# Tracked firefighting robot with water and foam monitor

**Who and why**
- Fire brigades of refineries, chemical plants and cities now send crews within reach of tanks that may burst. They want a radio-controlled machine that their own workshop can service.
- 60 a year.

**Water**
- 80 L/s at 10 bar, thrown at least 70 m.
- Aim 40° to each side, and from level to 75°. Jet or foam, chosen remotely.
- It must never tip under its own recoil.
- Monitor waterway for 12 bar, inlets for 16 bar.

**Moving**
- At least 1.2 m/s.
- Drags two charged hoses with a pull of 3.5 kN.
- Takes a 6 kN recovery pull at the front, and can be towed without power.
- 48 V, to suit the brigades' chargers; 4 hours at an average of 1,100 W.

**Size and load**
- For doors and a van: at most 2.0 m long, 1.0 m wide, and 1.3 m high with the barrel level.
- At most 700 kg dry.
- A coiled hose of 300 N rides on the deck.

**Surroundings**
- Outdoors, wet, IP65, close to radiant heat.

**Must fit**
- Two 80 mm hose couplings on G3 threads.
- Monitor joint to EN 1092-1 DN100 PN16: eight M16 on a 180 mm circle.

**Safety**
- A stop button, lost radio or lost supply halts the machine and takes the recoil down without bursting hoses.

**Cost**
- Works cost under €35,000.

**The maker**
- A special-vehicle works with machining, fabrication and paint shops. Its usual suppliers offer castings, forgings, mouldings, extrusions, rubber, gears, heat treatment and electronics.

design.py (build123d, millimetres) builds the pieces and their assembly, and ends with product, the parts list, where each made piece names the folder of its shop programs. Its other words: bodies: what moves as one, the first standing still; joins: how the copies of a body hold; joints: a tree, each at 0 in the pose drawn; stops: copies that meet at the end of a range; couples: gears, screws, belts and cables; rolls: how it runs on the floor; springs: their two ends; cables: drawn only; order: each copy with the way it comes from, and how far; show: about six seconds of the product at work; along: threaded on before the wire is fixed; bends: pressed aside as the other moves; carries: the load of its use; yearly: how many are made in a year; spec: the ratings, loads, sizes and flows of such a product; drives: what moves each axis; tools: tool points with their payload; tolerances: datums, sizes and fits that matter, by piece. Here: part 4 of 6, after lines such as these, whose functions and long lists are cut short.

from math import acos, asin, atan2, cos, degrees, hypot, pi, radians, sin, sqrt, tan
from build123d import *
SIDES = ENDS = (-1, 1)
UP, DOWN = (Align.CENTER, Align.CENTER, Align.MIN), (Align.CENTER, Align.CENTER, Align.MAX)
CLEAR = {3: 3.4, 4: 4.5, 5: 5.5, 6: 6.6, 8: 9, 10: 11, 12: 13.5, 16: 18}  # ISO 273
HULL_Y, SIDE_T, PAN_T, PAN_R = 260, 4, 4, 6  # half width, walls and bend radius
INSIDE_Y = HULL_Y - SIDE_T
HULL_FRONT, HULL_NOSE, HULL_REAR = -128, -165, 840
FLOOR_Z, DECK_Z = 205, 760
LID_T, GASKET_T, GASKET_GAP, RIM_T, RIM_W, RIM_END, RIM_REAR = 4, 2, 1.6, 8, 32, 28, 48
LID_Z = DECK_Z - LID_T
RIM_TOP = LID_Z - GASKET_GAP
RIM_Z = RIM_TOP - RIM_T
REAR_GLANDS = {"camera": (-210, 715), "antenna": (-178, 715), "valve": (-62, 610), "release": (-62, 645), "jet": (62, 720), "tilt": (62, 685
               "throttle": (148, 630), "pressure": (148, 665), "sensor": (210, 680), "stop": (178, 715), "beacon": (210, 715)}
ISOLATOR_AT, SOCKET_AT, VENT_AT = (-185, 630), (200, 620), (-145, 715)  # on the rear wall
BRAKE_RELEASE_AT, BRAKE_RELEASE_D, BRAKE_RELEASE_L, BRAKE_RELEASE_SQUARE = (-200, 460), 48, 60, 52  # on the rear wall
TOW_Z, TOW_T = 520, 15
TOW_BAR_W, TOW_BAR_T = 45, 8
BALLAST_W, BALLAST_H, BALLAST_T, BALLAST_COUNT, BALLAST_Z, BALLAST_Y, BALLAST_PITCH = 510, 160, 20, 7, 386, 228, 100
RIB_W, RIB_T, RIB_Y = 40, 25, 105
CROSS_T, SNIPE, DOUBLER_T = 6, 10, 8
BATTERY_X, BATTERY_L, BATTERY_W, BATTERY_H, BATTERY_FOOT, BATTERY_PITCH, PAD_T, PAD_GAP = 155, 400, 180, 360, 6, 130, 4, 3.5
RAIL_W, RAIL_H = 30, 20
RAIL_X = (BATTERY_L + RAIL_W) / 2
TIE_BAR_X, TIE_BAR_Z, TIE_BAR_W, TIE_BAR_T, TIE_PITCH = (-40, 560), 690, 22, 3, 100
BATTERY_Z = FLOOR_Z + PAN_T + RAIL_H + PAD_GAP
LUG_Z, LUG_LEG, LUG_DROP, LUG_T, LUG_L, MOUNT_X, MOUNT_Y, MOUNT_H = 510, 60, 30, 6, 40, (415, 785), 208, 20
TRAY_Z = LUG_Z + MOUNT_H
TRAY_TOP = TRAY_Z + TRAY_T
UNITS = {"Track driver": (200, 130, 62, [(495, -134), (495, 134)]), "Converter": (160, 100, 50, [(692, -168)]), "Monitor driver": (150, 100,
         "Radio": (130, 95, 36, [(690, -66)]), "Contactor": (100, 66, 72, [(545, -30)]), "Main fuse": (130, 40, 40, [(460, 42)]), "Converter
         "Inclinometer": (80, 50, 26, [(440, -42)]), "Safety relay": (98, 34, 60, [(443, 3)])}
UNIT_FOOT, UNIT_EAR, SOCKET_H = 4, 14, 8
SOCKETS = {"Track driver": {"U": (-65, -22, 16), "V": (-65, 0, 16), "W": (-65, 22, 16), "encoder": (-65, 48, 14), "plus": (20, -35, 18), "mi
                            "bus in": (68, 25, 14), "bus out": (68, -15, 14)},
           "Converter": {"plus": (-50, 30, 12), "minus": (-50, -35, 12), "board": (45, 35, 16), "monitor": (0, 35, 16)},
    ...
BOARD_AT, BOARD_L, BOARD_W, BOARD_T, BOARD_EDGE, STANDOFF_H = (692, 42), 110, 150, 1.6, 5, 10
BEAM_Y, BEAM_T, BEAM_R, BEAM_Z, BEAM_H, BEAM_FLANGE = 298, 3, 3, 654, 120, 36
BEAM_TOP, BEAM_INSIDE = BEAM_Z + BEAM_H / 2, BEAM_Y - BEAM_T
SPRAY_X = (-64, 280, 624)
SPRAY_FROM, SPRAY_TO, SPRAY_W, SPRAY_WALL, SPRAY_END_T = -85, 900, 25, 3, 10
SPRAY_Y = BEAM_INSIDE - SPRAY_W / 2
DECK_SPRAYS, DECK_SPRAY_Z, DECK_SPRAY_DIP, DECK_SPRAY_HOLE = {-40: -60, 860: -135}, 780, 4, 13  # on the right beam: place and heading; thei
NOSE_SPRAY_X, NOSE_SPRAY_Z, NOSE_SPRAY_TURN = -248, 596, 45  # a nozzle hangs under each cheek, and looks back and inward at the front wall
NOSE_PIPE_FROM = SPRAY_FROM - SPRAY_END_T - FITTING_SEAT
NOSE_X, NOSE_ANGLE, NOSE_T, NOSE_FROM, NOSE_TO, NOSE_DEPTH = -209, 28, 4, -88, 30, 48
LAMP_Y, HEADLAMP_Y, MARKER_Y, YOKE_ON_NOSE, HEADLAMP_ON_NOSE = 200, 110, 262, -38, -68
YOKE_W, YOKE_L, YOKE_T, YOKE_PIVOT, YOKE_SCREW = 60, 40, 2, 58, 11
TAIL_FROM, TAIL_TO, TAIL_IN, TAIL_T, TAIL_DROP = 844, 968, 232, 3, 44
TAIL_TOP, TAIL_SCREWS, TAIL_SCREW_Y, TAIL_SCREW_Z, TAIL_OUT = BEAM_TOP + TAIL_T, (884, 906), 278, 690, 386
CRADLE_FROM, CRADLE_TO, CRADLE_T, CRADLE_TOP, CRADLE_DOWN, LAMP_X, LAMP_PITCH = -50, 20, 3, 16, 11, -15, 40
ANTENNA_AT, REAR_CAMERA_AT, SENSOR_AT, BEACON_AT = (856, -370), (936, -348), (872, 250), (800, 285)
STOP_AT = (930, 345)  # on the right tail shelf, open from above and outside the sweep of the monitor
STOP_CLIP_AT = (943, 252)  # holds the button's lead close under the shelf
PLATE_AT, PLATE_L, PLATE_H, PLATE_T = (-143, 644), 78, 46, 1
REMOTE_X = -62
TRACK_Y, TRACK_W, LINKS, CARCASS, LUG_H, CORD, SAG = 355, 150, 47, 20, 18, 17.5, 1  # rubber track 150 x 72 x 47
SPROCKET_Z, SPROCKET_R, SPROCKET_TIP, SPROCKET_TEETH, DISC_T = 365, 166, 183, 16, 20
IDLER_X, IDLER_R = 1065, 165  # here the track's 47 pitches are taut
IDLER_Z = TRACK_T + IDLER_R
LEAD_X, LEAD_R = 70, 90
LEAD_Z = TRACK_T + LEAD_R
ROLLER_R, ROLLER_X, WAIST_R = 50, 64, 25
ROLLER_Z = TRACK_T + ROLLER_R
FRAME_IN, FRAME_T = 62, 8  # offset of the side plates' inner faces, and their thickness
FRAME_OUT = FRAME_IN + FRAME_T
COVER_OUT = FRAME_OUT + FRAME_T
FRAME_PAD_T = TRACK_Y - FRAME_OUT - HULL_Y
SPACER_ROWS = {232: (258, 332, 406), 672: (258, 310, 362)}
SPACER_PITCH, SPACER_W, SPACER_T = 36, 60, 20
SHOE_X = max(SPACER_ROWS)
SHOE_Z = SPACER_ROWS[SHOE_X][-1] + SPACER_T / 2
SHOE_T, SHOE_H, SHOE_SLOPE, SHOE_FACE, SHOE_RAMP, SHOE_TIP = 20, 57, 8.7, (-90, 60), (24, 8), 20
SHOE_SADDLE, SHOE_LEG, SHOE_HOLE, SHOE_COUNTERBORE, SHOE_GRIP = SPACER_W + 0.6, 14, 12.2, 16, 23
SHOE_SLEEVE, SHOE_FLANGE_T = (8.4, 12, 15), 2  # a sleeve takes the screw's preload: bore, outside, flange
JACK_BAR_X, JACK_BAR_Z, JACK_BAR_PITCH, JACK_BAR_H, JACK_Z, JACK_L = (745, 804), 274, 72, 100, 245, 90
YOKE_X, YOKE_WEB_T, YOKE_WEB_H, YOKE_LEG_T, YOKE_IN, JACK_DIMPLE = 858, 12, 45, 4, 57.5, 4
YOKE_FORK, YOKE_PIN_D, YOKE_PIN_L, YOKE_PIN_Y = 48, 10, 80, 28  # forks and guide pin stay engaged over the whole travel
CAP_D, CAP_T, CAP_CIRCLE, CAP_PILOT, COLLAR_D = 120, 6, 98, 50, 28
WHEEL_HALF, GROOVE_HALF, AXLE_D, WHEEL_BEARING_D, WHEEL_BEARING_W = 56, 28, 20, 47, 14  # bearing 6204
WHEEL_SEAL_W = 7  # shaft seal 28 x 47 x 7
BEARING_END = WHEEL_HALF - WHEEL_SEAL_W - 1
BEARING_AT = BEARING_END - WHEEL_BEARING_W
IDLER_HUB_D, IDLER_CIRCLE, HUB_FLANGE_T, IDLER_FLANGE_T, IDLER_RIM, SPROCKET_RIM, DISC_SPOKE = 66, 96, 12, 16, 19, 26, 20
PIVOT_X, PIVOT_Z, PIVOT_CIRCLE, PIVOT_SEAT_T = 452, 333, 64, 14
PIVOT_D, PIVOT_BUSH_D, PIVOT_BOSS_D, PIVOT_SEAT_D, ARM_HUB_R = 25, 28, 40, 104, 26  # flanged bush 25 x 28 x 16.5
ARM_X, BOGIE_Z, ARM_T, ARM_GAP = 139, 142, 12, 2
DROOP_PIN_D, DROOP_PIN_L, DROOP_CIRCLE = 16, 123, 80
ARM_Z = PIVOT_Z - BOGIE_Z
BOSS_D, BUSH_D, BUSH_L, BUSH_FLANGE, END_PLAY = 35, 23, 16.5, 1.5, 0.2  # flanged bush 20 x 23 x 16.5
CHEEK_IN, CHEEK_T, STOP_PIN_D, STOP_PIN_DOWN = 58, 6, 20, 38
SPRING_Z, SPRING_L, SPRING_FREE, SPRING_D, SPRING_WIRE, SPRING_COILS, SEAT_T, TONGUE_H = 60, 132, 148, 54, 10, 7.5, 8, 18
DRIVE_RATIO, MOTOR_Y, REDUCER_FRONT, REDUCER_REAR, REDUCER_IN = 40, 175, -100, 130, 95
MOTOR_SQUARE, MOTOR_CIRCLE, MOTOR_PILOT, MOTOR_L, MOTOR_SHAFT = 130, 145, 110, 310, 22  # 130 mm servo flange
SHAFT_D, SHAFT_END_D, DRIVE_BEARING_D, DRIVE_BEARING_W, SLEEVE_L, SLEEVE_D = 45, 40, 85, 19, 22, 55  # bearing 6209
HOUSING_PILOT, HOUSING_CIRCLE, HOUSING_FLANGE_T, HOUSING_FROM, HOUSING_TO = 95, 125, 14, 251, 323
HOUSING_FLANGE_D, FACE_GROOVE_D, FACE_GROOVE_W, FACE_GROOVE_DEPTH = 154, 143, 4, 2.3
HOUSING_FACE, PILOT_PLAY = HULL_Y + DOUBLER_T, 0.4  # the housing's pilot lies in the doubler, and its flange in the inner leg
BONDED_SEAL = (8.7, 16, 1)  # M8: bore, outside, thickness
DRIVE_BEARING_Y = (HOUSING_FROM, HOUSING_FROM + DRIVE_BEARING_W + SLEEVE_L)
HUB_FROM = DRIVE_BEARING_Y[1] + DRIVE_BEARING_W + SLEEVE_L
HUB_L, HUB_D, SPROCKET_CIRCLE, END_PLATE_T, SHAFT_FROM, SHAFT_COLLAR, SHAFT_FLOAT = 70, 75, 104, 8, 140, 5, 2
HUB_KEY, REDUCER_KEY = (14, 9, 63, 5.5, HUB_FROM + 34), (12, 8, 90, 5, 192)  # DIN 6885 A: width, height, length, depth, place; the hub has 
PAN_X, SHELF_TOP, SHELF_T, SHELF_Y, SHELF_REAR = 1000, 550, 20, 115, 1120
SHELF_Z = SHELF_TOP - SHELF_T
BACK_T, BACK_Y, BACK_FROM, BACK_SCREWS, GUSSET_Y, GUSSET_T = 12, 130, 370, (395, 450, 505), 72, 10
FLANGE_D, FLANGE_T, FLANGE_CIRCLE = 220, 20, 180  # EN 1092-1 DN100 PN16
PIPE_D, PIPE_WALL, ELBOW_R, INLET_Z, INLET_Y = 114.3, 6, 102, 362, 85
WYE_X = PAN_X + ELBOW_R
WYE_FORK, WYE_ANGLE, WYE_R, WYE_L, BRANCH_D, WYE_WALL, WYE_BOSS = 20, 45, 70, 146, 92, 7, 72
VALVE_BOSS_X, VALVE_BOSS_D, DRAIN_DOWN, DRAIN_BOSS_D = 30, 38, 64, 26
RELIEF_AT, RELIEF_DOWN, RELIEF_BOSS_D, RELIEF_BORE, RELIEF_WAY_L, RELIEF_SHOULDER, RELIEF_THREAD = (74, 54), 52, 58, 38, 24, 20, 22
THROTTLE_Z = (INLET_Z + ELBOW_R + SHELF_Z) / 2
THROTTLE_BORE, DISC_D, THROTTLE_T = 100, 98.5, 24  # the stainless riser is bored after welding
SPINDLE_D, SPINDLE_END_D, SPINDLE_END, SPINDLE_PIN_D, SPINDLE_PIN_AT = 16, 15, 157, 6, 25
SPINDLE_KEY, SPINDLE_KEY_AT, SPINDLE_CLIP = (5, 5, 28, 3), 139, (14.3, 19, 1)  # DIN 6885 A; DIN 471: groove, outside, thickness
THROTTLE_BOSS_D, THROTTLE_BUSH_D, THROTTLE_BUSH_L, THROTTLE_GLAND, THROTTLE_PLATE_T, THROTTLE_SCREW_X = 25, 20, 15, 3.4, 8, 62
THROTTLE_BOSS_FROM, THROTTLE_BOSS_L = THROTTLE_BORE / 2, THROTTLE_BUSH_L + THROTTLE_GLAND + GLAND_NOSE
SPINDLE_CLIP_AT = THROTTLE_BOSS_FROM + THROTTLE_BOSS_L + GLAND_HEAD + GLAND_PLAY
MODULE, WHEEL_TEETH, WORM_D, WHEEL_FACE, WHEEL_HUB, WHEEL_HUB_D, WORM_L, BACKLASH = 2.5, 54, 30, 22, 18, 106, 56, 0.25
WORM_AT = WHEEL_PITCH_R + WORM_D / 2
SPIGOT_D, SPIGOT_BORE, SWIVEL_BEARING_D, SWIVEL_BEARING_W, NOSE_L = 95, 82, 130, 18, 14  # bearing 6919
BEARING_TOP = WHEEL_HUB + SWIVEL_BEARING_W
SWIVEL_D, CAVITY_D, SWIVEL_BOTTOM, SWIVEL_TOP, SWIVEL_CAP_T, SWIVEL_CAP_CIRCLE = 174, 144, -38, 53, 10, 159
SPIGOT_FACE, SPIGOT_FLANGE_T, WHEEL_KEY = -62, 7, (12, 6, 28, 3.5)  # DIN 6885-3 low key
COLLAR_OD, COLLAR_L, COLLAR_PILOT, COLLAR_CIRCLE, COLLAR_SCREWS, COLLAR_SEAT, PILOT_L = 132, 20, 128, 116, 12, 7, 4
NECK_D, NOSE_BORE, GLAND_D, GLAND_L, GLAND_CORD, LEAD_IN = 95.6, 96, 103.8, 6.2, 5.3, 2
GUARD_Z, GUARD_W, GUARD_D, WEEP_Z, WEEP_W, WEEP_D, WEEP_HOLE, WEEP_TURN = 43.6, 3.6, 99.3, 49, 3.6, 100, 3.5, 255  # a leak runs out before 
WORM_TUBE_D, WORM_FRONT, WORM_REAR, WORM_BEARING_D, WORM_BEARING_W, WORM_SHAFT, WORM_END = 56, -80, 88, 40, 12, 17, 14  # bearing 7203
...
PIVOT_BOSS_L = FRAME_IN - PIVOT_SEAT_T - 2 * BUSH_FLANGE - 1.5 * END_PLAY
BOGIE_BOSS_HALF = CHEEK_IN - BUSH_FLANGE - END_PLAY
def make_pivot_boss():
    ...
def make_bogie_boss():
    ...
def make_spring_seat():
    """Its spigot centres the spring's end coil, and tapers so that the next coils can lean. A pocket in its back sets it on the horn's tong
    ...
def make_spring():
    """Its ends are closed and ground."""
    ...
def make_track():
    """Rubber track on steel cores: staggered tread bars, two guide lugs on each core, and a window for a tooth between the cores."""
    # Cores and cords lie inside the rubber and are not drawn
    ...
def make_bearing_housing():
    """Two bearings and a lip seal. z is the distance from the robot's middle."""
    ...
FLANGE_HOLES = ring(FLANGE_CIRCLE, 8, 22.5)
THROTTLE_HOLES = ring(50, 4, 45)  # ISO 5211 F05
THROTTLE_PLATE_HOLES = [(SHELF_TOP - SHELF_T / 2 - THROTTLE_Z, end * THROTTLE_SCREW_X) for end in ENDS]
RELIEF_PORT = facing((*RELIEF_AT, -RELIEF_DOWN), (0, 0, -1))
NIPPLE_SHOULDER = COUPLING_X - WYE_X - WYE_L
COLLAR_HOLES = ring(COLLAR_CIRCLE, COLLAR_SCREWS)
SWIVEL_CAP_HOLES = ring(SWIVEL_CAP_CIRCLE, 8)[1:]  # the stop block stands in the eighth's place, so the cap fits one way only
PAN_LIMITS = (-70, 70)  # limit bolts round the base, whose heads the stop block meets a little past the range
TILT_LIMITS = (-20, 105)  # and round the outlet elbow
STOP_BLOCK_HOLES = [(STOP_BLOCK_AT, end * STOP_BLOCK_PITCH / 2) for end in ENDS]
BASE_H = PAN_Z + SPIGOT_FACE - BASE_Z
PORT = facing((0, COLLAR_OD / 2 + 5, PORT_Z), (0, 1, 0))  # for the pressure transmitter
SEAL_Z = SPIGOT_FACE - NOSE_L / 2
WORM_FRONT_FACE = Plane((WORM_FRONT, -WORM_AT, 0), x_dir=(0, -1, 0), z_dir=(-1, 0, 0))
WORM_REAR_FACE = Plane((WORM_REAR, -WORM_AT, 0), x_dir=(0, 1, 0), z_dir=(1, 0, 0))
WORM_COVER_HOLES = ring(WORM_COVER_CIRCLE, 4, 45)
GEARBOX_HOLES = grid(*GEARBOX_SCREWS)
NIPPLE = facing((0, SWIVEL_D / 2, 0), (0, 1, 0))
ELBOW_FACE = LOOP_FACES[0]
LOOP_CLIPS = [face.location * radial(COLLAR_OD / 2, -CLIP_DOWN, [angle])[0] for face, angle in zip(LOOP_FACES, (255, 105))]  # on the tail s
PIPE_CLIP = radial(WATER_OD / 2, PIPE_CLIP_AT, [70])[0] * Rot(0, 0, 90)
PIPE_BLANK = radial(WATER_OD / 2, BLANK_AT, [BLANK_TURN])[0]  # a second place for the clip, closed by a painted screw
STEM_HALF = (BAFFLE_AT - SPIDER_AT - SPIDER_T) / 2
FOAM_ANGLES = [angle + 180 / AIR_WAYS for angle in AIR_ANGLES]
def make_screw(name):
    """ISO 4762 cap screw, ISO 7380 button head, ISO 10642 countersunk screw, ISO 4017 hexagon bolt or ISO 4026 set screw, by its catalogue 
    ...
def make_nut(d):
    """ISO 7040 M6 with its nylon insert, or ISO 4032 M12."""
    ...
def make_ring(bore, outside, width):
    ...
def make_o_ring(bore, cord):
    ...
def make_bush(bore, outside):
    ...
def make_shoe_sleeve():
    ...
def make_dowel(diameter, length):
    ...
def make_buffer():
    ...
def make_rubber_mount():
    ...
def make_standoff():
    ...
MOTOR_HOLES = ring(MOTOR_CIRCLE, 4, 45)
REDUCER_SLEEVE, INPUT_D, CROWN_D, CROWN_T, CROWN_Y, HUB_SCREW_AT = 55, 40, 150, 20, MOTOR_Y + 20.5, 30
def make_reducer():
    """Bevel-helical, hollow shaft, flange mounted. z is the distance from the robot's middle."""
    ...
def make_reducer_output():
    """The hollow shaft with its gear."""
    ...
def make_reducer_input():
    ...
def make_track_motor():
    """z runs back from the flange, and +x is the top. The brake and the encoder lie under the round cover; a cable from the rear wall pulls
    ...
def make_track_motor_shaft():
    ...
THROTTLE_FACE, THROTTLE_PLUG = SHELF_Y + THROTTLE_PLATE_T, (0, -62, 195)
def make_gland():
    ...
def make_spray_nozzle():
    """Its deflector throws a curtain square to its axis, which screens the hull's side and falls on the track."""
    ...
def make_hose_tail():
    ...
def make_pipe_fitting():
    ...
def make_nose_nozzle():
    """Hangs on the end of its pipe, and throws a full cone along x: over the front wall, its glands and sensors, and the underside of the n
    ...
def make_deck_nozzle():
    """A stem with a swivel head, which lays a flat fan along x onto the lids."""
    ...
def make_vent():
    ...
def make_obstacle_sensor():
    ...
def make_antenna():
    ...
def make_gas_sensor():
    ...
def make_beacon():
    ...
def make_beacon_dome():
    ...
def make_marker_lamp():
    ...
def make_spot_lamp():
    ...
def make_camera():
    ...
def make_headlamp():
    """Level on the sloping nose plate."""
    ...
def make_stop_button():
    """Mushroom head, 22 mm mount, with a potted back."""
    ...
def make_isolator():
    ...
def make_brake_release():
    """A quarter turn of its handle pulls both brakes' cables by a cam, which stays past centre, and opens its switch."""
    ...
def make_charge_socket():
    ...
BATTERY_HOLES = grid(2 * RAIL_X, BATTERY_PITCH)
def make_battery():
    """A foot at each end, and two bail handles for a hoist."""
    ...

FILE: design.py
def make_unit(name):
    """A cased unit with a foot plate."""
    length, width, height, _ = UNITS[name]
    with BuildPart() as unit:
        Box(length, width, UNIT_FOOT, align=UP)
        extrude(outline([(*p, 5) for p in (grid(length - 2 * UNIT_EAR - 4, width - 2)[k] for k in (0, 1, 3, 2))]), height)
        for x, y, diameter in SOCKETS[name].values():
            boss(on(height, [(x, y)]), diameter, SOCKET_H)
        drill(on(UNIT_FOOT, unit_screws(name)), CLEAR[4], UNIT_FOOT)
    return unit.part


def rounded_plan(length, width, radius, z):
    with BuildSketch(Plane.XY.offset(z)) as plan:
        RectangleRounded(length, width, radius)
    return plan.sketch


def make_transmitter():
    """The operator's radio box: its lower shell, with two ribs on each end."""
    with BuildPart() as shell:
        loft([rounded_plan(120, 256, 16, 5), rounded_plan(130, 266, 18, 52)])
        loft([rounded_plan(138, 274, 20, 52), rounded_plan(150, 286, 22, 90)])
        boss(on(0, grid(62, 210)), 18, 5)
        with Locations(*on(8, grid(72, 258))):
            Box(8, 12, 46, align=UP)
        boss([facing((0, -126, 30), (0, -1, 0))], 30, 9)
        boss([facing((end * 18, -136, 72), (0, -1, 0)) for end in ENDS], 13, 12)
    return shell.part


def make_transmitter_top():
    """Its panel, with two joysticks and two rows of switches inside a guard rail."""
    with BuildPart() as top:
        extrude(rounded_plan(154, 290, 24, 90), 28)
        fillet(top.edges().group_by(Axis.Z)[-1], 8)
        with BuildPart() as rail:
            extrude(rounded_plan(188, 304, 56, 146), 24)
            extrude(rounded_plan(140, 256, 32, 146), 24, mode=Mode.SUBTRACT)
            fillet(rail.edges().filter_by(lambda e: e.bounding_box().size.Z < 1), 9)
        for x, y in grid(140, 190):
            loft([Pos(x * 0.86, y) * rounded_plan(20, 44, 8, 112), Pos(x * 1.17, y) * rounded_plan(16, 36, 6, 158)])
        boss(on(118, [(0, side * 62) for side in SIDES]), 44, 12)
        boss(on(130, [(0, side * 62) for side in SIDES]), 18, 34)
        boss(on(118, [(x, y) for x in (-36, -18, 18, 36) for y in (-116, 116)]), 8, 20)
    return top.part


# ---------------------------------------------------------------- where every copy stands (the left side first)

def across(side, x, offset, z, way=1):
    """A place in a track frame; its z axis points out from the hull, or with way = -1 toward it."""
    return Location((x, side * (TRACK_Y + offset), z), (-90 * side * way, 0, 0))


def upright(y, thickness, x=0, z=0):
    """Stands a flat piece lengthwise, with the middle of its thickness at y."""
    return Location((x, y + thickness / 2, z), (90, 0, 0))


def both_plates(offset, thickness, x=0, z=0):
    """The inner and the outer plate of each track frame, with their inner faces at an offset."""
    return [upright(side * (TRACK_Y + end * (offset + thickness / 2)), thickness, x, z) for side in SIDES for end in ENDS]


def plate_screws(holes, offset, ends=ENDS):
    return [across(side, x, end * offset, z, end) for side in SIDES for end in ends for x, z in holes]


def within(frames, *places):
    return [frame * place for frame in frames for place in places]


def high(z, points=((0, 0),)):
    return on(z, points)


def below(z, points=((0, 0),)):
    """Places that look down."""
    return [place * FLIP for place in on(z, points)]


FLIP, HERE = Rot(180, 0, 0), Location()
BOGIE_XS = [PIVOT_X + end * ARM_X for end in ENDS]
ROLLER_XS = [x + end * ROLLER_X for x in BOGIE_XS for end in ENDS]
WHEEL_SPOTS = [(IDLER_X, IDLER_Z), (LEAD_X, LEAD_Z), *((x, ROLLER_Z) for x in ROLLER_XS)]
WHEELS = [across(side, x, 0, z) for side in SIDES for x, z in WHEEL_SPOTS]
IDLERS, LEADS, ROLLERS = WHEELS[0::6], WHEELS[1::6], WHEELS[2:6] + WHEELS[8:]
NARROW_WHEELS = [wheel for k, wheel in enumerate(WHEELS) if k % 6 != 1]  # idlers and rollers
DRIVES = [across(side, 0, -TRACK_Y, SPROCKET_Z) for side in SIDES]
MOTORS = [facing((REDUCER_REAR, side * MOTOR_Y, SPROCKET_Z), (1, 0, 0)) for side in SIDES]
ARMS = [Location((PIVOT_X, side * TRACK_Y, PIVOT_Z), (0, 0, turn)) * Rot(90, 0, 0) for side in SIDES for turn in (0, 180)]
BOGIES = [upright(side * TRACK_Y, 0, x, BOGIE_Z) for side in SIDES for x in BOGIE_XS]
SPACERS = [Location((x, side * TRACK_Y, z), (0, 0, 180 * (x > PIVOT_X))) for side in SIDES for x, rows in SPACER_ROWS.items() for z in rows]
SHOE_SEATS = high(SHOE_Z, [(SHOE_X, side * TRACK_Y) for side in SIDES])
PAN = Location((PAN_X, 0, PAN_Z))
TILT = Location((PAN_X, TILT_Y, TILT_Z), (90, 0, 0))
SWIVELS, SPIGOTS = [PAN, TILT], [PAN, TILT * Rot(0, 0, -ELEVATION)]
WORM_LINE = Plane((0, -WORM_AT, 0), x_dir=(0, -1, 0), z_dir=(1, 0, 0)).location
WORM_LINES = within(SWIVELS, WORM_LINE)
WORMS = [WORM_LINES[0], WORM_LINES[1] * Rot(0, 0, WHEEL_TEETH * ELEVATION)]
BARREL = Location((PAN_X, 0, TILT_Z), (0, ELEVATION - 90, 0))
BASE = Location((PAN_X, 0, BASE_Z))
LOOP = Plane((PAN_X, 0, LOOP_Z), x_dir=(0, -1, 0), z_dir=(-1, 0, 0)).location

CLIPS = [*within([LOOP], *LOOP_CLIPS), BARREL * PIPE_CLIP, *below(BEAM_TOP, [STOP_CLIP_AT])]
THROTTLE = facing((PAN_X, 0, THROTTLE_Z), (0, 1, 0))
THROTTLE_BOSSES = within([THROTTLE], *below(-THROTTLE_BOSS_FROM), *high(THROTTLE_BOSS_FROM))
BOARD = Location((*BOARD_AT, TRAY_TOP + STANDOFF_H), (0, 0, 90))
BATTERY_RAILS = [Location((BATTERY_X + end * RAIL_X, 0, FLOOR_Z + PAN_T), (0, 0, 90)) for end in ENDS]
OUTLET = Location((PAN_X, TILT_Y - SPIGOT_FACE, TILT_Z), (0, 180 + ELEVATION, 0))
INLETS = [facing((WYE_X + WYE_L, side * INLET_Y, INLET_Z), (1, 0, 0)) for side in SIDES]
RELIEF = Location((WYE_X, 0, INLET_Z)) * RELIEF_PORT
SPRAY_PIPES = [Location((0, side * SPRAY_Y, BEAM_Z), (-90 * side, 0, 0)) for side in SIDES]
LAMP_YOKES = [NOSE * Pos(YOKE_ON_NOSE, y, 0) for y in YOKES_Y] + [Location((*REAR_CAMERA_AT, TAIL_TOP))]
CRADLES = [Location((yoke * Pos(0, 0, YOKE_PIVOT)).position) for yoke in LAMP_YOKES]
LAMP_SEATS = within(CRADLES, Pos(LAMP_X, 0, CRADLE_TOP))
HEADLAMP_FEET = [NOSE * Pos(HEADLAMP_ON_NOSE, side * HEADLAMP_Y, 0) for side in SIDES]
BATTERY = Location((BATTERY_X, 0, BATTERY_Z))
BEACON = Location((*BEACON_AT, BEAM_TOP))
TRANSMITTER = Location((REMOTE_X, 0, DECK_Z))
YOKE_SCREWS = within(LAMP_YOKES, *high(YOKE_T, YOKE_HOLES))
CRADLE_SCREWS = within(CRADLES, *(facing((0, side * YOKE_W / 2, 0), (0, side, 0)) for side in SIDES))
SHELF_SCREWS = on(LEFT_WEB.offset(TAIL_T), CAMERA_SHELF_HOLES) + high(TAIL_TOP, SENSOR_SHELF_HOLES)
nuts = lambda screws, grip: within(screws, *below(-grip))
beam_face = lambda points, y=BEAM_Y: [facing((x, side * y, z), (0, side, 0)) for side in SIDES for x, z in points]
key_place = lambda diameter, depth, z: facing((diameter / 2 - depth, 0, z), (1, 0, 0))

AT = {
    "Hull pan": [HERE],
    "Hull side": [upright(side * (HULL_Y - SIDE_T / 2), SIDE_T) for side in SIDES],
    "Hull rim": high(RIM_Z),
    "Front cross frame": [Plane.YZ.offset(min(SPACER_ROWS)).location],
    "Rear cross frame": [Plane.YZ.offset(max(SPACER_ROWS)).location],
    "Drive doubler": [upright(side * (HULL_Y + DOUBLER_T / 2), DOUBLER_T) for side in SIDES],
    "Front frame pad": [upright(side * (HULL_Y + FRAME_PAD_T / 2), FRAME_PAD_T) for side in SIDES],
    "Rear frame pad": [upright(side * (HULL_Y + FRAME_PAD_T / 2), FRAME_PAD_T) for side in SIDES],
    "Beam pad": beam_face(BEAM_HOLES, HULL_Y),
    "Tie bar": high(TIE_BAR_Z, [(sum(TIE_BAR_X) / 2, side * (INSIDE_Y - TIE_BAR_W / 2)) for side in SIDES]),
    "Tail rib": on(REAR_WALL.offset(-PAN_T), [(side * RIB_Y, 0) for side in SIDES]),
    "Battery rail": BATTERY_RAILS,
    "Tray lug": [Plane((x, side * INSIDE_Y, LUG_Z), x_dir=(0, -side, 0), z_dir=(side, 0, 0)).location for side in SIDES for x in MOUNT_X],
    "Tow eye": [upright(0, 0, HULL_NOSE, TOW_Z)],
    "Tow bar": high(TOW_Z, [(HULL_NOSE + PAN_T + TOW_BAR_W / 2, 0)]),
    "Ballast rib": on(NOSE_WALL.offset(-PAN_T), [(-side * BALLAST_Y, BALLAST_Z) for side in SIDES]),
    "Ballast plate": within([NOSE_WALL.location], *(Pos(0, BALLAST_Z, k * BALLAST_T) for k in range(BALLAST_COUNT))),
    "Ballast bolt": on(NOSE_WALL.offset(BALLAST_COUNT * BALLAST_T), BALLAST_HOLES),
    "Lid gasket": high(RIM_TOP - (GASKET_T - GASKET_GAP) / 2),
    "Front lid": high(LID_Z),
    "Rear lid": high(LID_Z),
    "Lid screw": high(DECK_Z, lid_screws("front") + lid_screws("rear")),
    "Cable gland": on(FRONT_WALL, FRONT_GLANDS) + on(REAR_WALL, REAR_GLANDS.values()),
    "Breather vent": on(REAR_WALL, [VENT_AT]),
    "Obstacle sensor": RANGERS,
    "Isolator switch": on(REAR_WALL, [ISOLATOR_AT]),
    "Charge socket": on(REAR_WALL, [SOCKET_AT]),
    "Brake release": on(REAR_WALL, [BRAKE_RELEASE_AT]),
    "Panel screw": on(REAR_WALL.offset(5), PANEL_SCREWS),
    "Battery pad": within(BATTERY_RAILS, *high(RAIL_H - (PAD_T - PAD_GAP) / 2)),
    "Battery sleeve": within([BATTERY], *high(-PAD_GAP, BATTERY_HOLES)),
    "Battery": [BATTERY],
    "Battery screw": within([BATTERY], *high(BATTERY_FOOT, BATTERY_HOLES)),
    "Rubber mount": high(LUG_Z, MOUNTS),
    "Tray": high(TRAY_Z),
    "Tray screw": high(TRAY_TOP, MOUNTS),
    **{name: high(TRAY_TOP, unit[3]) for name, unit in UNITS.items()},
    "Unit screw": high(TRAY_TOP + UNIT_FOOT, UNIT_SCREWS),
    "Standoff": high(TRAY_TOP, BOARD_POSTS),
    "Control board": [BOARD],
    "Board screw": high(TRAY_TOP + STANDOFF_H + BOARD_T, BOARD_POSTS),

    "Left beam": [HERE],
    "Right beam": [HERE],
    "Beam screw": beam_face(BEAM_HOLES),
    "Type plate": [upright(-BEAM_Y - PLATE_T / 2, PLATE_T, *PLATE_AT)],
    "Type plate screw": beam_face(PLATE_SCREWS, BEAM_Y + PLATE_T)[:2],
    "Spray pipe": SPRAY_PIPES[:1],
    "Deck spray pipe": SPRAY_PIPES[1:],
    "Spray pipe end": within(SPRAY_PIPES, facing((SPRAY_FROM, 0, 0), (-1, 0, 0)), facing((SPRAY_TO, 0, 0), (1, 0, 0))),
    "Pipe fitting": within(SPRAY_PIPES, facing((SPRAY_FROM - SPRAY_END_T, 0, 0), (-1, 0, 0))),
    "Nose pipe": [Plane((NOSE_PIPE_FROM, side * SPRAY_Y, BEAM_Z), x_dir=(-1, 0, 0), z_dir=(0, -1, 0)).location for side in SIDES],
    "Nose nozzle": [Location((NOSE_SPRAY_X, side * SPRAY_Y, NOSE_SPRAY_Z), (0, 0, -side * NOSE_SPRAY_TURN)) for side in SIDES],
    "Deck nozzle": [Location((x, SPRAY_Y, BEAM_Z + SPRAY_W / 2), (0, 0, turn)) for x, turn in DECK_SPRAYS.items()],
    "Hose tail": within(SPRAY_PIPES, facing((SPRAY_TO + SPRAY_END_T, 0, 0), (1, 0, 0))),
    "Spray nozzle": beam_face([(x, BEAM_Z) for x in SPRAY_X]),
    "Nose plate": [NOSE],
    "Nose screw": beam_face(NOSE_HOLES),
    "Nose nut": nuts(beam_face(NOSE_HOLES), BEAM_T + NOSE_T),
    "Lamp yoke": LAMP_YOKES,
    "Yoke screw": YOKE_SCREWS,
    "Yoke nut": nuts(YOKE_SCREWS[:6], YOKE_T + NOSE_T) + nuts(YOKE_SCREWS[6:], YOKE_T + TAIL_T),
    "Lamp cradle": CRADLES,
    "Cradle screw": CRADLE_SCREWS,
    "Cradle nut": nuts(CRADLE_SCREWS, YOKE_T + CRADLE_T),
    "Lamp screw": within(LAMP_SEATS, *below(-CRADLE_T, [(end * LAMP_PITCH / 2, 0) for end in ENDS])),
    "Spot lamp": LAMP_SEATS[0:3:2],
    "Camera": [LAMP_SEATS[1], LAMP_SEATS[3] * Rot(0, 0, 180)],
    "Headlamp": [Location(foot.position) for foot in HEADLAMP_FEET],
    "Headlamp screw": within(HEADLAMP_FEET, *below(-NOSE_T)),
    "Marker lamp": within([NOSE], *high(0, [(HEADLAMP_ON_NOSE, side * MARKER_Y) for side in SIDES])),
    "Camera shelf": [HERE],
    "Sensor shelf": [HERE],
    "Shelf screw": SHELF_SCREWS,
    "Shelf nut": nuts(SHELF_SCREWS, TAIL_T + BEAM_T),
    "Antenna": high(TAIL_TOP, [ANTENNA_AT]),
    "Gas sensor": high(TAIL_TOP, [SENSOR_AT]),
    "Emergency stop button": high(TAIL_TOP, [STOP_AT]),
    "Beacon": [BEACON],
    "Beacon dome": [BEACON],
    "Beacon screw": within([BEACON], *below(-BEAM_T)),
    "Transmitter": [TRANSMITTER],
    "Transmitter top": [TRANSMITTER],

    "Inner plate": both_plates(FRAME_IN, FRAME_T)[0::2],
    "Side plate": both_plates(FRAME_IN, FRAME_T)[1::2],
    "Inner leg": both_plates(FRAME_OUT, FRAME_T)[0::2],
    "Left sprocket cover": both_plates(FRAME_OUT, FRAME_T)[1:2],
    "Right sprocket cover": both_plates(FRAME_OUT, FRAME_T)[3:],
    "Cover screw": plate_screws(COVER_HOLES, COVER_OUT),
    "Spacer bar": SPACERS,
    "Bump stop": within(SPACERS[0::3], *below(-SPACER_T / 2)),
    "Slide shoe": [upright(side * TRACK_Y, SHOE_T, SHOE_X, SHOE_Z) for side in SIDES],
    "Shoe sleeve": SHOE_SEATS,
    "Shoe screw": within(SHOE_SEATS, *high(SHOE_GRIP + SHOE_FLANGE_T)),
    "Plate screw": plate_screws(PLATE_HOLES, -FRAME_IN, [1]),
    "Frame bolt": plate_screws(SPACER_HOLES, FRAME_OUT, [1]),
    "Jack bar": [Plane((x, side * TRACK_Y, JACK_BAR_Z), x_dir=(0, end, 0), z_dir=(1, 0, 0)).location for side in SIDES for x, end in zip(JACK_BAR_X, ENDS)],
    "Jack bar screw": plate_screws(JACK_BAR_HOLES, FRAME_OUT),
    "Seat screw": plate_screws(PIVOT_HOLES, FRAME_OUT),
    "Jack screw": [facing((YOKE_X + JACK_DIMPLE - JACK_L, side * TRACK_Y, JACK_Z), (-1, 0, 0)) for side in SIDES],
    "Jack nut": [facing((JACK_BAR_X[1] + SPACER_T / 2, side * TRACK_Y, JACK_Z), (1, 0, 0)) for side in SIDES],
    "Yoke web": [Location((YOKE_X + YOKE_WEB_T / 2, side * TRACK_Y, JACK_Z)) for side in SIDES],
    "Yoke leg": both_plates(YOKE_IN, YOKE_LEG_T),
    "Yoke pin": [facing((YOKE_X + YOKE_WEB_T, side * TRACK_Y + YOKE_PIN_Y, JACK_Z), (-1, 0, 0)) for side in SIDES],
    "Tension plate": both_plates(FRAME_OUT, FRAME_T),
    "Tension screw": plate_screws(TENSION_HOLES, COVER_OUT),
    "Axle cap": within(IDLERS, FLIP, HERE),
    "Cap screw": plate_screws([(IDLER_X + x, IDLER_Z + z) for x, z in CAP_HOLES], COVER_OUT + CAP_T),
    "Wheel axle": IDLERS,
    "Leading axle": LEADS,
    "Axle screw": within(LEADS, *below(-COVER_OUT)),
    "Sunk axle screw": within(LEADS, *high(COVER_OUT)),
    "Axle collar": within(LEADS, *below(-BEARING_END), *high(BEARING_END)),
    "Seal collar": within(NARROW_WHEELS, *below(-BEARING_END), *high(BEARING_END)),
    "Wheel seal": within(WHEELS, *below(WHEEL_SEAL_W - WHEEL_HALF), *high(WHEEL_HALF - WHEEL_SEAL_W)),
    "Wheel bearing inner": within(WHEELS, FLIP * Pos(0, 0, BEARING_AT), Pos(0, 0, BEARING_AT)),
    "Wheel bearing outer": within(WHEELS, FLIP * Pos(0, 0, BEARING_AT), Pos(0, 0, BEARING_AT)),
    "Idler hub": IDLERS,
    "Idler": IDLERS,
    "Idler screw": within(IDLERS, *high(DISC_T / 2, ring(IDLER_CIRCLE, 6))),
    "Leading wheel": LEADS,
    "Roller": ROLLERS,
    "Roller axle": ROLLERS,
    "Pivot seat": [across(side, PIVOT_X, end * (FRAME_IN - PIVOT_SEAT_T), PIVOT_Z, end) for side in SIDES for end in ENDS],
    "Pivot pin": [across(side, PIVOT_X, 0, PIVOT_Z) for side in SIDES],
    "Droop pin": [across(side, PIVOT_X + x, 0, PIVOT_Z + z) for side in SIDES for x, z in ring(DROOP_CIRCLE, 4, 45)[2:]],
    "Swing arm": within(ARMS, Pos(0, 0, ARM_GAP)),
    "Pivot boss": within(ARMS, Pos(0, 0, PIVOT_BOSS_FROM)),
    "Bogie boss": within(ARMS, Pos(-ARM_X, -ARM_Z, -BOGIE_BOSS_HALF)),
    "Spring seat": within(ARMS, Plane((-HORN_X, SPRING_Z, 0), x_dir=(0, 0, 1), z_dir=(1, 0, 0)).location),
    "Pivot bush": within(ARMS, *below(PIVOT_BOSS_FROM), *high(PIVOT_BOSS_FROM + PIVOT_BOSS_L)),
    "Bogie bush": within(ARMS, *below(-BOGIE_BOSS_HALF, [(-ARM_X, -ARM_Z)]), *high(BOGIE_BOSS_HALF, [(-ARM_X, -ARM_Z)])),
    "Suspension spring": [facing((PIVOT_X - SPRING_L / 2, side * TRACK_Y, PIVOT_Z + SPRING_Z), (1, 0, 0)) for side in SIDES],
    "Bogie cheek": within(BOGIES, Pos(0, 0, -CHEEK_IN - CHEEK_T), Pos(0, 0, CHEEK_IN)),
    "Bogie pin": BOGIES,
    "Bogie stop": within(BOGIES, Pos(0, -STOP_PIN_DOWN, 0)),
    "Bogie screw": within(BOGIES, *below(-CHEEK_IN - CHEEK_T), *high(CHEEK_IN + CHEEK_T)),
    "Track": [upright(side * TRACK_Y, 0) for side in SIDES],

    "Reducer": DRIVES,
    "Reducer output": DRIVES,
    "Reducer input": MOTORS,
    "Hub screw": within(MOTORS, *radial(MOTOR_SHAFT / 2 + 2.5 + 6, -HUB_SCREW_AT, [0])),
    "Track motor": MOTORS,
    "Track motor shaft": MOTORS,
    "Motor screw": within(MOTORS, *high(14, MOTOR_HOLES)),
    "Bearing housing": DRIVES,
    "Housing O-ring": within(DRIVES, *high(HOUSING_FACE + FACE_GROOVE_DEPTH / 2)),
    "Housing screw seal": within(DRIVES, *high(HOUSING_FACE + HOUSING_FLANGE_T, HOUSING_HOLES)),
    "Housing screw": within(DRIVES, *high(HOUSING_FACE + HOUSING_FLANGE_T + BONDED_SEAL[2], HOUSING_HOLES)),
    "Drive bearing inner": within(DRIVES, *(Pos(0, 0, y) for y in DRIVE_BEARING_Y)),
    "Drive bearing outer": within(DRIVES, *(Pos(0, 0, y) for y in DRIVE_BEARING_Y)),
    "Shaft seal": within(DRIVES, *high(HOUSING_TO - 9)),
    "Drive shaft": DRIVES,
    "Shaft sleeve": within(DRIVES, *(Pos(0, 0, y + DRIVE_BEARING_W) for y in DRIVE_BEARING_Y)),
    "Reducer key": within(DRIVES, key_place(SHAFT_END_D, *REDUCER_KEY[3:])),
    "Hub key": within(DRIVES, *(Rot(0, 0, turn) * key_place(SHAFT_D, *HUB_KEY[3:]) for turn in (0, 180))),
    "Sprocket hub": within(DRIVES, *high(HUB_FROM)),
    "Sprocket": within(DRIVES, *high(TRACK_Y)),
    "Sprocket screw": within(DRIVES, *high(TRACK_Y + DISC_T / 2, ring(SPROCKET_CIRCLE, 6))),
    "End plate": within(DRIVES, *high(HUB_FROM + HUB_L)),
    "End screw": within(DRIVES, *high(HUB_FROM + HUB_L + END_PLATE_T)),

    "Monitor shelf": high(SHELF_Z, [(PAN_X, 0)]),
    "Back plate": [REAR_WALL.location],
    "Gusset": [upright(side * GUSSET_Y, 0) for side in SIDES],
    "Back bolt": on(REAR_WALL.offset(BACK_T), BACK_HOLES),
    "Riser": high(INLET_Z + ELBOW_R, [(PAN_X, 0)]),
    "Weld elbow": [upright(0, 0, PAN_X, INLET_Z)],
    "Inlet wye": high(INLET_Z, [(WYE_X, 0)]),
    "Inlet nipple": INLETS,
    "Hose coupling": within(INLETS, *high(NIPPLE_SHOULDER)),
    "Coupling nose": within(INLETS, *high(NIPPLE_SHOULDER)),
    "Spray valve": high(INLET_Z + WYE_BOSS, [(WYE_X + VALVE_BOSS_X, 0)]),
    "Drain cock": below(INLET_Z - DRAIN_DOWN, [(WYE_X + VALVE_BOSS_X, 0)]),
    "Relief nipple": [RELIEF],
    "Relief valve": within([RELIEF], *high(RELIEF_SHOULDER)),
    "Throttle boss": THROTTLE_BOSSES,
    "Throttle bush": THROTTLE_BOSSES,
    "Throttle O-ring": within(THROTTLE_BOSSES, *high(THROTTLE_BUSH_L + THROTTLE_GLAND / 2)),
    "Throttle gland": within(THROTTLE_BOSSES, *high(THROTTLE_BOSS_L)),
    "Spindle circlip": within([THROTTLE], *below(-SPINDLE_CLIP_AT), *high(SPINDLE_CLIP_AT)),
    "Throttle disc": high(THROTTLE_Z, [(PAN_X, 0)]),
    "Throttle spindle": [THROTTLE],
    "Spindle pin": high(THROTTLE_Z - THROTTLE_T / 2, [(PAN_X, side * SPINDLE_PIN_AT) for side in SIDES]),
    "Spindle key": [THROTTLE * key_place(SPINDLE_END_D, SPINDLE_KEY[3], SPINDLE_KEY_AT)],
    "Throttle plate": within([THROTTLE], *high(SHELF_Y)),
    "Throttle plate screw": within([THROTTLE], *high(THROTTLE_FACE, THROTTLE_PLATE_HOLES)),
    "Throttle actuator": [THROTTLE],
    "Throttle output": [THROTTLE],
    "Throttle screw": within([THROTTLE], *below(SHELF_Y, THROTTLE_HOLES)),
    "Flange gasket": high(SHELF_TOP - (GASKET_T - GASKET_GAP) / 2, [(PAN_X, 0)]),
    "Flange bolt": within([BASE], *high(FLANGE_T, FLANGE_HOLES)),

    "Monitor base": [BASE],
    "Pressure transmitter": [BASE * PORT],
    "Limit bolt": within([BASE], *radial(COLLAR_OD / 2, BASE_H - LIMIT_DOWN, PAN_LIMITS)) + within([OUTLET * ELBOW_FACE.location], *radial(COLLAR_OD / 2, -LIMIT_DOWN, [180 + a for a in TILT_LIMITS])),
    "Spigot": SPIGOTS,
    "Spigot O-ring": within(SPIGOTS, *high(SEAL_Z)),
    "Swivel O-ring": within(SWIVELS, *high(SWIVEL_TOP + GLAND_L / 2)),
    "Guard O-ring": within(SWIVELS, *high(GUARD_Z)),
    "Spigot screw": within(SPIGOTS, *high(SPIGOT_FACE + SPIGOT_FLANGE_T, COLLAR_HOLES)),
    "Wheel key": within(SPIGOTS, key_place(SPIGOT_D, WHEEL_KEY[3], 0)),
    "Worm wheel": SPIGOTS,
    "Swivel bearing inner": within(SPIGOTS, *high(-BEARING_TOP), *high(WHEEL_HUB)),
    "Swivel bearing outer": within(SWIVELS, *high(-BEARING_TOP), *high(WHEEL_HUB)),
    "Swivel circlip": within(SPIGOTS, *high(BEARING_TOP)),
    "Worm housing": SWIVELS,
    "Grease nipple": within(SWIVELS, NIPPLE),
    "Loop screw": within(SWIVELS, *below(SWIVEL_TOP - COLLAR_SEAT, COLLAR_HOLES)),
    "Swivel cap": SWIVELS,
    "Stop block": within(SWIVELS, *high(SWIVEL_BOTTOM - SWIVEL_CAP_T)),
    "Stop block screw": within(SWIVELS, *below(SWIVEL_BOTTOM - SWIVEL_CAP_T - STOP_BLOCK_L, STOP_BLOCK_HOLES)),
    "Swivel cap screw": within(SWIVELS, *below(SWIVEL_BOTTOM - SWIVEL_CAP_T, SWIVEL_CAP_HOLES)),
    "Worm": WORMS,
    "Worm bearing inner": within(WORMS, *(Pos(0, 0, z) for z in WORM_BEARING_X)),
    "Worm bearing outer": within(WORM_LINES, *(Pos(0, 0, z) for z in WORM_BEARING_X)),
    "Seal carrier": within(WORM_LINES, *high(CARRIER_AT)),
    "Carrier O-ring": within(WORM_LINES, *high(CARRIER_AT + CARRIER_L / 2)),
    "Worm seal": within(WORM_LINES, *high(CARRIER_AT + CARRIER_L - CARRIER_LIP - WORM_SEAL[2])),
    "Worm key": within(WORMS, *(key_place(WORM_END, WORM_KEY[3], z) for z in WORM_KEY_X)),
    "Worm cover": within(SWIVELS, WORM_FRONT_FACE.location),
    "Worm cover screw": within(SWIVELS, *on(WORM_FRONT_FACE.offset(WORM_COVER_T), WORM_COVER_HOLES)),
    "Gear motor": SWIVELS,
    "Gear motor output": WORMS,
    "Gear motor screw": within(SWIVELS, *on(WORM_REAR_FACE.offset(GEARBOX_FLANGE), GEARBOX_HOLES)),
    "Handwheel": WORMS,
    "Handwheel screw": within(WORMS, *radial(WORM_END / 2 + 8, HANDWHEEL_X + 6, [180])),
    "Monitor loop": [LOOP],
    "Cable clip": CLIPS,
    "Clip screw": within(CLIPS, *high(2)),
    "Outlet elbow": [OUTLET],
    "Outlet pipe": [BARREL],
    "Pressure gauge": within([BARREL], *radial(WATER_OD / 2, GAUGE_AT, [0])),
    "Pipe O-ring": within([BARREL], *high(PIPE_SEAL_AT)),

    "Lock ring": within([BARREL], *high(LOCK_RING_AT)),
    "Blanking screw": [BARREL * PIPE_BLANK],
    "Nozzle body": [BARREL],
    "Lock screw": within([BARREL], *radial(NOZZLE_D / 2, LOCK_AT, [180])),
    "Wear band": within([BARREL], *(Pos(0, 0, z) for z in BAND_AT)),
    "Spider": within([BARREL], *high(SPIDER_AT)),
    "Stem": within([BARREL], *high(BAFFLE_AT - STEM_HALF)),
    "Baffle": within([BARREL], *high(BAFFLE_AT)),
    "Spider screw": within([BARREL], *below(SPIDER_AT)),
    "Baffle screw": within([BARREL], *high(BAFFLE_AT + BAFFLE_T)),
    "Sleeve O-ring": within([BARREL], *high(SLEEVE_SEAL_AT)),
    "Pattern sleeve": [BARREL],
    "Guide screw": within([BARREL], *radial(70, GUIDE_AT, [180])),
    "Foam tube": [BARREL],
    "Foam tube screw": within([BARREL], *radial(78, FOAM_SCREW_AT, FOAM_ANGLES)),
    "Actuator": [BARREL],
    "Actuator rod": [BARREL],
    "Actuator screw": within([BARREL], *(facing((ACTUATOR_FLAT + 5, 0, z), (1, 0, 0)) for z in FOOT_SCREWS)),
    "Actuator post": within([BARREL], facing((POST_FLAT, 0, POST_AT), (1, 0, 0))),
    "Post screw": within([BARREL], facing((ACTUATOR_UP + ROD_EYE_T / 2, 0, POST_AT), (1, 0, 0))),
}

# Screws by their catalogue names: A2-70, or class 10.9 and better where they are coated black.
# All without a lock nut go in with thread lock, which also seals the tapped holes through rim, front and rear wall; pipe threads go in with thread sealant, and the nozzle body's with anti-seize.
# The M10 screws in the 8 mm frame plates engage a nut's height: the screw breaks at 40 kN, and the plate's thread at 60.
# The track drives' torque passes by friction between bare faces: the housing screws are tightened to 32 N m, and the sprocket screws to 65 N m.
SCREWS = {"Lid screw": "ISO7380 M6x12", "Panel screw": "ISO4762 M4x10", "Battery screw": "ISO4762 M8x25", "Tray screw": "ISO7380 M6x12", "Unit screw": "ISO4762 M4x10", "Board screw": "ISO4762 M3x6",
          "Beam screw": "ISO7380 M8x16", "Type plate screw": "ISO7380 M3x6", "Nose screw": "ISO7380 M6x16", "Yoke screw": "ISO7380 M6x16", "Cradle screw": "ISO7380 M6x16", "Lamp screw": "ISO7380 M6x12",
          "Headlamp screw": "ISO7380 M8x16", "Shelf screw": "ISO7380 M6x16", "Beacon screw": "ISO7380 M8x12", "Cover screw": "ISO7380 M10x16", "Frame bolt": "ISO4762 M10x160",
          "Plate screw": "ISO7380 M10x25", "Axle screw": "ISO7380 M10x25", "Sunk axle screw": "ISO10642 M10x25", "Shoe screw": "ISO4762 M8x40",
          "Jack bar screw": "ISO7380 M10x25", "Seat screw": "ISO7380 M10x20", "Jack screw": f"ISO4017 M12x{JACK_L}", "Tension screw": "ISO7380 M10x16", "Cap screw": "ISO7380 M10x16",
          "Idler screw": "ISO4762 M10x35", "Bogie screw": "ISO7380 M10x20", "Motor screw": "ISO4017 M8x30", "Hub screw": "ISO4026 M6x6", "Housing screw": "ISO4762 M8x45", "Sprocket screw": "ISO4762 M10x30",
          "End screw": "ISO4762 M12x30", "Back bolt": "ISO4762 M12x30", "Flange bolt": "ISO4017 M16x40", "Ballast bolt": "ISO4017 M16x160", "Limit bolt": "ISO4762 M8x10", "Stop block screw": "ISO4762 M6x40", "Spigot screw": "ISO4762 M6x20", "Loop screw": "ISO4762 M6x20",
          "Swivel cap screw": "ISO4762 M6x20", "Worm cover screw": "ISO4762 M4x10", "Gear motor screw": "ISO4762 M5x60", "Handwheel screw": "ISO4026 M5x8", "Spider screw": "ISO7380 M10x25",
          "Baffle screw": "ISO4762 M10x50", "Guide screw": "ISO4762 M6x25", "Foam tube screw": "ISO7380 M6x16", "Actuator screw": "ISO4762 M5x12", "Post screw": "ISO4762 M8x40",
          "Throttle screw": "ISO4762 M6x16", "Throttle plate screw": "ISO4762 M8x20", "Clip screw": "ISO4762 M5x8", "Lock screw": "ISO4026 M6x10", "Blanking screw": "ISO7380 M5x6"}


def copies(name, part=None):
    part = make_screw(SCREWS[name]) if part is None else part
    return [place * part for place in AT[name]]


if __name__ == "__main__":
    assembly = Compound(children=[
        *copies("Hull pan", make_hull_pan()),  # Hull pan
        *copies("Hull side", make_hull_side()),  # Hull side
        *copies("Hull rim", make_hull_rim()),  # Hull rim
        *copies("Front cross frame", make_front_cross_frame()),  # Front cross frame
        *copies("Rear cross frame", make_rear_cross_frame()),  # Rear cross frame
        *copies("Drive doubler", make_drive_doubler()),  # Drive doubler
        *copies("Front frame pad", make_front_frame_pad()),  # Front frame pad
        *copies("Rear frame pad", make_rear_frame_pad()),  # Rear frame pad
        *copies("Beam pad", make_beam_pad()),  # Beam pad
        *copies("Tie bar", make_tie_bar()),  # Tie bar
        *copies("Tail rib", make_tail_rib()),  # Tail rib
        *copies("Battery rail", make_battery_rail()),  # Battery rail
        *copies("Tray lug", make_tray_lug()),  # Tray lug
        *copies("Tow eye", make_tow_eye()),  # Tow eye
        *copies("Tow bar", make_tow_bar()),  # Tow bar
        *copies("Ballast rib", make_ballast_rib()),  # Ballast rib
        *copies("Ballast plate", make_ballast_plate()),  # Ballast plate
        *copies("Ballast bolt"),  # Ballast bolt
        *copies("Lid gasket", make_lid_gasket()),  # Lid gasket
        *copies("Front lid", make_front_lid()),  # Front lid
        *copies("Rear lid", make_rear_lid()),  # Rear lid
        *copies("Lid screw"),  # Lid screw
        *copies("Cable gland", make_gland()),  # Cable gland
        *copies("Breather vent", make_vent()),  # Breather vent
        *copies("Obstacle sensor", make_obstacle_sensor()),  # Obstacle sensor
        *copies("Isolator switch", make_isolator()),  # Isolator switch
        *copies("Charge socket", make_charge_socket()),  # Charge socket
        *copies("Brake release", make_brake_release()),  # Brake release
        *copies("Panel screw"),  # Panel screw
        *copies("Battery pad", make_battery_pad()),  # Battery pad
        *copies("Battery sleeve", make_ring(8.4, 14, PAD_GAP)),  # Battery sleeve
        *copies("Battery", make_battery()),  # Battery
        *copies("Battery screw"),  # Battery screw
        *copies("Rubber mount", make_rubber_mount()),  # Rubber mount
        *copies("Tray", make_tray()),  # Tray
        *copies("Tray screw"),  # Tray screw
        *copies("Track driver", make_unit("Track driver")),  # Track driver
        *copies("Converter", make_unit("Converter")),  # Converter
        *copies("Monitor driver", make_unit("Monitor driver")),  # Monitor driver
        *copies("Radio", make_unit("Radio")),  # Radio
        *copies("Contactor", make_unit("Contactor")),  # Contactor
        *copies("Main fuse", make_unit("Main fuse")),  # Main fuse
        *copies("Converter fuse", make_unit("Converter fuse")),  # Converter fuse
        *copies("Inclinometer", make_unit("Inclinometer")),  # Inclinometer
        *copies("Safety relay", make_unit("Safety relay")),  # Safety relay
        *copies("Unit screw"),  # Unit screw
        *copies("Standoff", make_standoff()),  # Standoff
        *copies("Control board", make_control_board()),  # Control board
        *copies("Board screw"),  # Board screw
        *copies("Left beam", make_left_beam()),  # Left beam
        *copies("Right beam", make_right_beam()),  # Right beam
        *copies("Beam screw"),  # Beam screw
        *copies("Type plate", make_type_plate()),  # Type plate
        *copies("Type plate screw"),  # Type plate screw
        *copies("Spray pipe", make_spray_pipe()),  # Spray pipe
        *copies("Deck spray pipe", make_deck_spray_pipe()),  # Deck spray pipe
        *copies("Spray pipe end", make_spray_pipe_end()),  # Spray pipe end
        *copies("Pipe fitting", make_pipe_fitting()),  # Pipe fitting
        *copies("Nose pipe", make_nose_pipe()),  # Nose pipe
        *copies("Deck nozzle", make_deck_nozzle()),  # Deck nozzle
        *copies("Nose nozzle", make_nose_nozzle()),  # Nose nozzle
        *copies("Hose tail", make_hose_tail()),  # Hose tail
        *copies("Spray nozzle", make_spray_nozzle()),  # Spray nozzle
        *copies("Nose plate", make_nose_plate()),  # Nose plate
        *copies("Nose screw"),  # Nose screw
        *copies("Nose nut", make_nut(6)),  # Nose nut
        *copies("Lamp yoke", make_lamp_yoke()),  # Lamp yoke
        *copies("Yoke screw"),  # Yoke screw
        *copies("Yoke nut", make_nut(6)),  # Yoke nut
        *copies("Lamp cradle", make_lamp_cradle()),  # Lamp cradle
        *copies("Cradle screw"),  # Cradle screw
        *copies("Cradle nut", make_nut(6)),  # Cradle nut
        *copies("Lamp screw"),  # Lamp screw
        *copies("Spot lamp", make_spot_lamp()),  # Spot lamp
        *copies("Camera", make_camera()),  # Camera
        *copies("Headlamp", make_headlamp()),  # Headlamp
        *copies("Headlamp screw"),  # Headlamp screw
        *copies("Marker lamp", make_marker_lamp()),  # Marker lamp
        *copies("Camera shelf", make_camera_shelf()),  # Camera shelf
        *copies("Sensor shelf", make_sensor_shelf()),  # Sensor shelf
        *copies("Shelf screw"),  # Shelf screw
        *copies("Shelf nut", make_nut(6)),  # Shelf nut
        *copies("Antenna", make_antenna()),  # Antenna
        *copies("Gas sensor", make_gas_sensor()),  # Gas sensor
        *copies("Emergency stop button", make_stop_button()),  # Emergency stop button
        *copies("Beacon", make_beacon()),  # Beacon
        *copies("Beacon dome", make_beacon_dome()),  # Beacon dome
        *copies("Beacon screw"),  # Beacon screw
        *copies("Transmitter", make_transmitter()),  # Transmitter
        *copies("Transmitter top", make_transmitter_top()),  # Transmitter top
        *copies("Inner plate", make_inner_plate()),  # Inner plate
        *copies("Side plate", make_side_plate()),  # Side plate
        *copies("Inner leg", make_inner_leg()),  # Inner leg
        *copies("Left sprocket cover", make_left_sprocket_cover()),  # Left sprocket cover
        *copies("Right sprocket cover", make_right_sprocket_cover()),  # Right sprocket cover
        *copies("Cover screw"),  # Cover screw
        *copies("Spacer bar", make_spacer_bar()),  # Spacer bar
        *copies("Bump stop", make_buffer()),  # Bump stop
        *copies("Slide shoe", make_slide_shoe()),  # Slide shoe
        *copies("Shoe sleeve", make_shoe_sleeve()),  # Shoe sleeve
        *copies("Shoe screw"),  # Shoe screw
        *copies("Plate screw"),  # Plate screw
        *copies("Frame bolt"),  # Frame bolt
        *copies("Jack bar", make_jack_bar()),  # Jack bar
        *copies("Jack bar screw"),  # Jack bar screw
        *copies("Seat screw"),  # Seat screw
        *copies("Jack screw"),  # Jack screw
        *copies("Jack nut", make_nut(12)),  # Jack nut
        *copies("Yoke web", make_yoke_web()),  # Yoke web
        *copies("Yoke leg", make_yoke_leg()),  # Yoke leg
        *copies("Yoke pin", make_dowel(YOKE_PIN_D, YOKE_PIN_L)),  # Yoke pin
        *copies("Tension plate", make_tension_plate()),  # Tension plate
        *copies("Tension screw"),  # Tension screw
        *copies("Axle cap", make_axle_cap()),  # Axle cap
        *copies("Cap screw"),  # Cap screw
        *copies("Wheel axle", make_wheel_axle()),  # Wheel axle
        *copies("Leading axle", make_leading_axle()),  # Leading axle
        *copies("Axle screw"),  # Axle screw
        *copies("Sunk axle screw"),  # Sunk axle screw
        *copies("Axle collar", make_axle_collar()),  # Axle collar
        *copies("Seal collar", make_seal_collar()),  # Seal collar
        *copies("Wheel seal", make_ring(COLLAR_D - 0.6, WHEEL_BEARING_D, WHEEL_SEAL_W)),  # Wheel seal
        *copies("Wheel bearing inner", make_ring(AXLE_D, 28.6, WHEEL_BEARING_W)),  # Wheel bearing inner
        *copies("Wheel bearing outer", make_ring(28.8, WHEEL_BEARING_D, WHEEL_BEARING_W)),  # Wheel bearing outer
        *copies("Idler hub", make_idler_hub()),  # Idler hub
        *copies("Idler", make_idler()),  # Idler
        *copies("Idler screw"),  # Idler screw
        *copies("Leading wheel", make_leading_wheel()),  # Leading wheel
        *copies("Roller", make_roller()),  # Roller
        *copies("Roller axle", make_roller_axle()),  # Roller axle
        *copies("Pivot seat", make_pivot_seat()),  # Pivot seat
        *copies("Pivot pin", make_pivot_pin()),  # Pivot pin
        *copies("Droop pin", make_droop_pin()),  # Droop pin
        *copies("Swing arm", make_swing_arm()),  # Swing arm
        *copies("Pivot boss", make_pivot_boss()),  # Pivot boss
        *copies("Bogie boss", make_bogie_boss()),  # Bogie boss
        *copies("Spring seat", make_spring_seat()),  # Spring seat
        *copies("Pivot bush", make_bush(PIVOT_D, PIVOT_BUSH_D)),  # Pivot bush
        *copies("Bogie bush", make_bush(AXLE_D, BUSH_D)),  # Bogie bush
        *copies("Suspension spring", make_spring()),  # Suspension spring
        *copies("Bogie cheek", make_bogie_cheek()),  # Bogie cheek
        *copies("Bogie pin", make_bogie_pin()),  # Bogie pin
        *copies("Bogie stop", make_bogie_stop()),  # Bogie stop
        *copies("Bogie screw"),  # Bogie screw
        *copies("Track", make_track()),  # Track
        *copies("Reducer", make_reducer()),  # Reducer
        *copies("Reducer output", make_reducer_output()),  # Reducer output
        *copies("Reducer input", make_reducer_input()),  # Reducer input
        *copies("Hub screw"),  # Hub screw
        *copies("Track motor", make_track_motor()),  # Track motor
        *copies("Track motor shaft", make_track_motor_shaft()),  # Track motor shaft
        *copies("Motor screw"),  # Motor screw
        *copies("Bearing housing", make_bearing_housing()),  # Bearing housing
        *copies("Housing O-ring", make_o_ring(140, 3)),  # Housing O-ring
        *copies("Housing screw seal", make_ring(*BONDED_SEAL)),  # Housing screw seal
        *copies("Housing screw"),  # Housing screw
        *copies("Drive bearing inner", make_ring(SHAFT_D, 58, DRIVE_BEARING_W)),  # Drive bearing inner
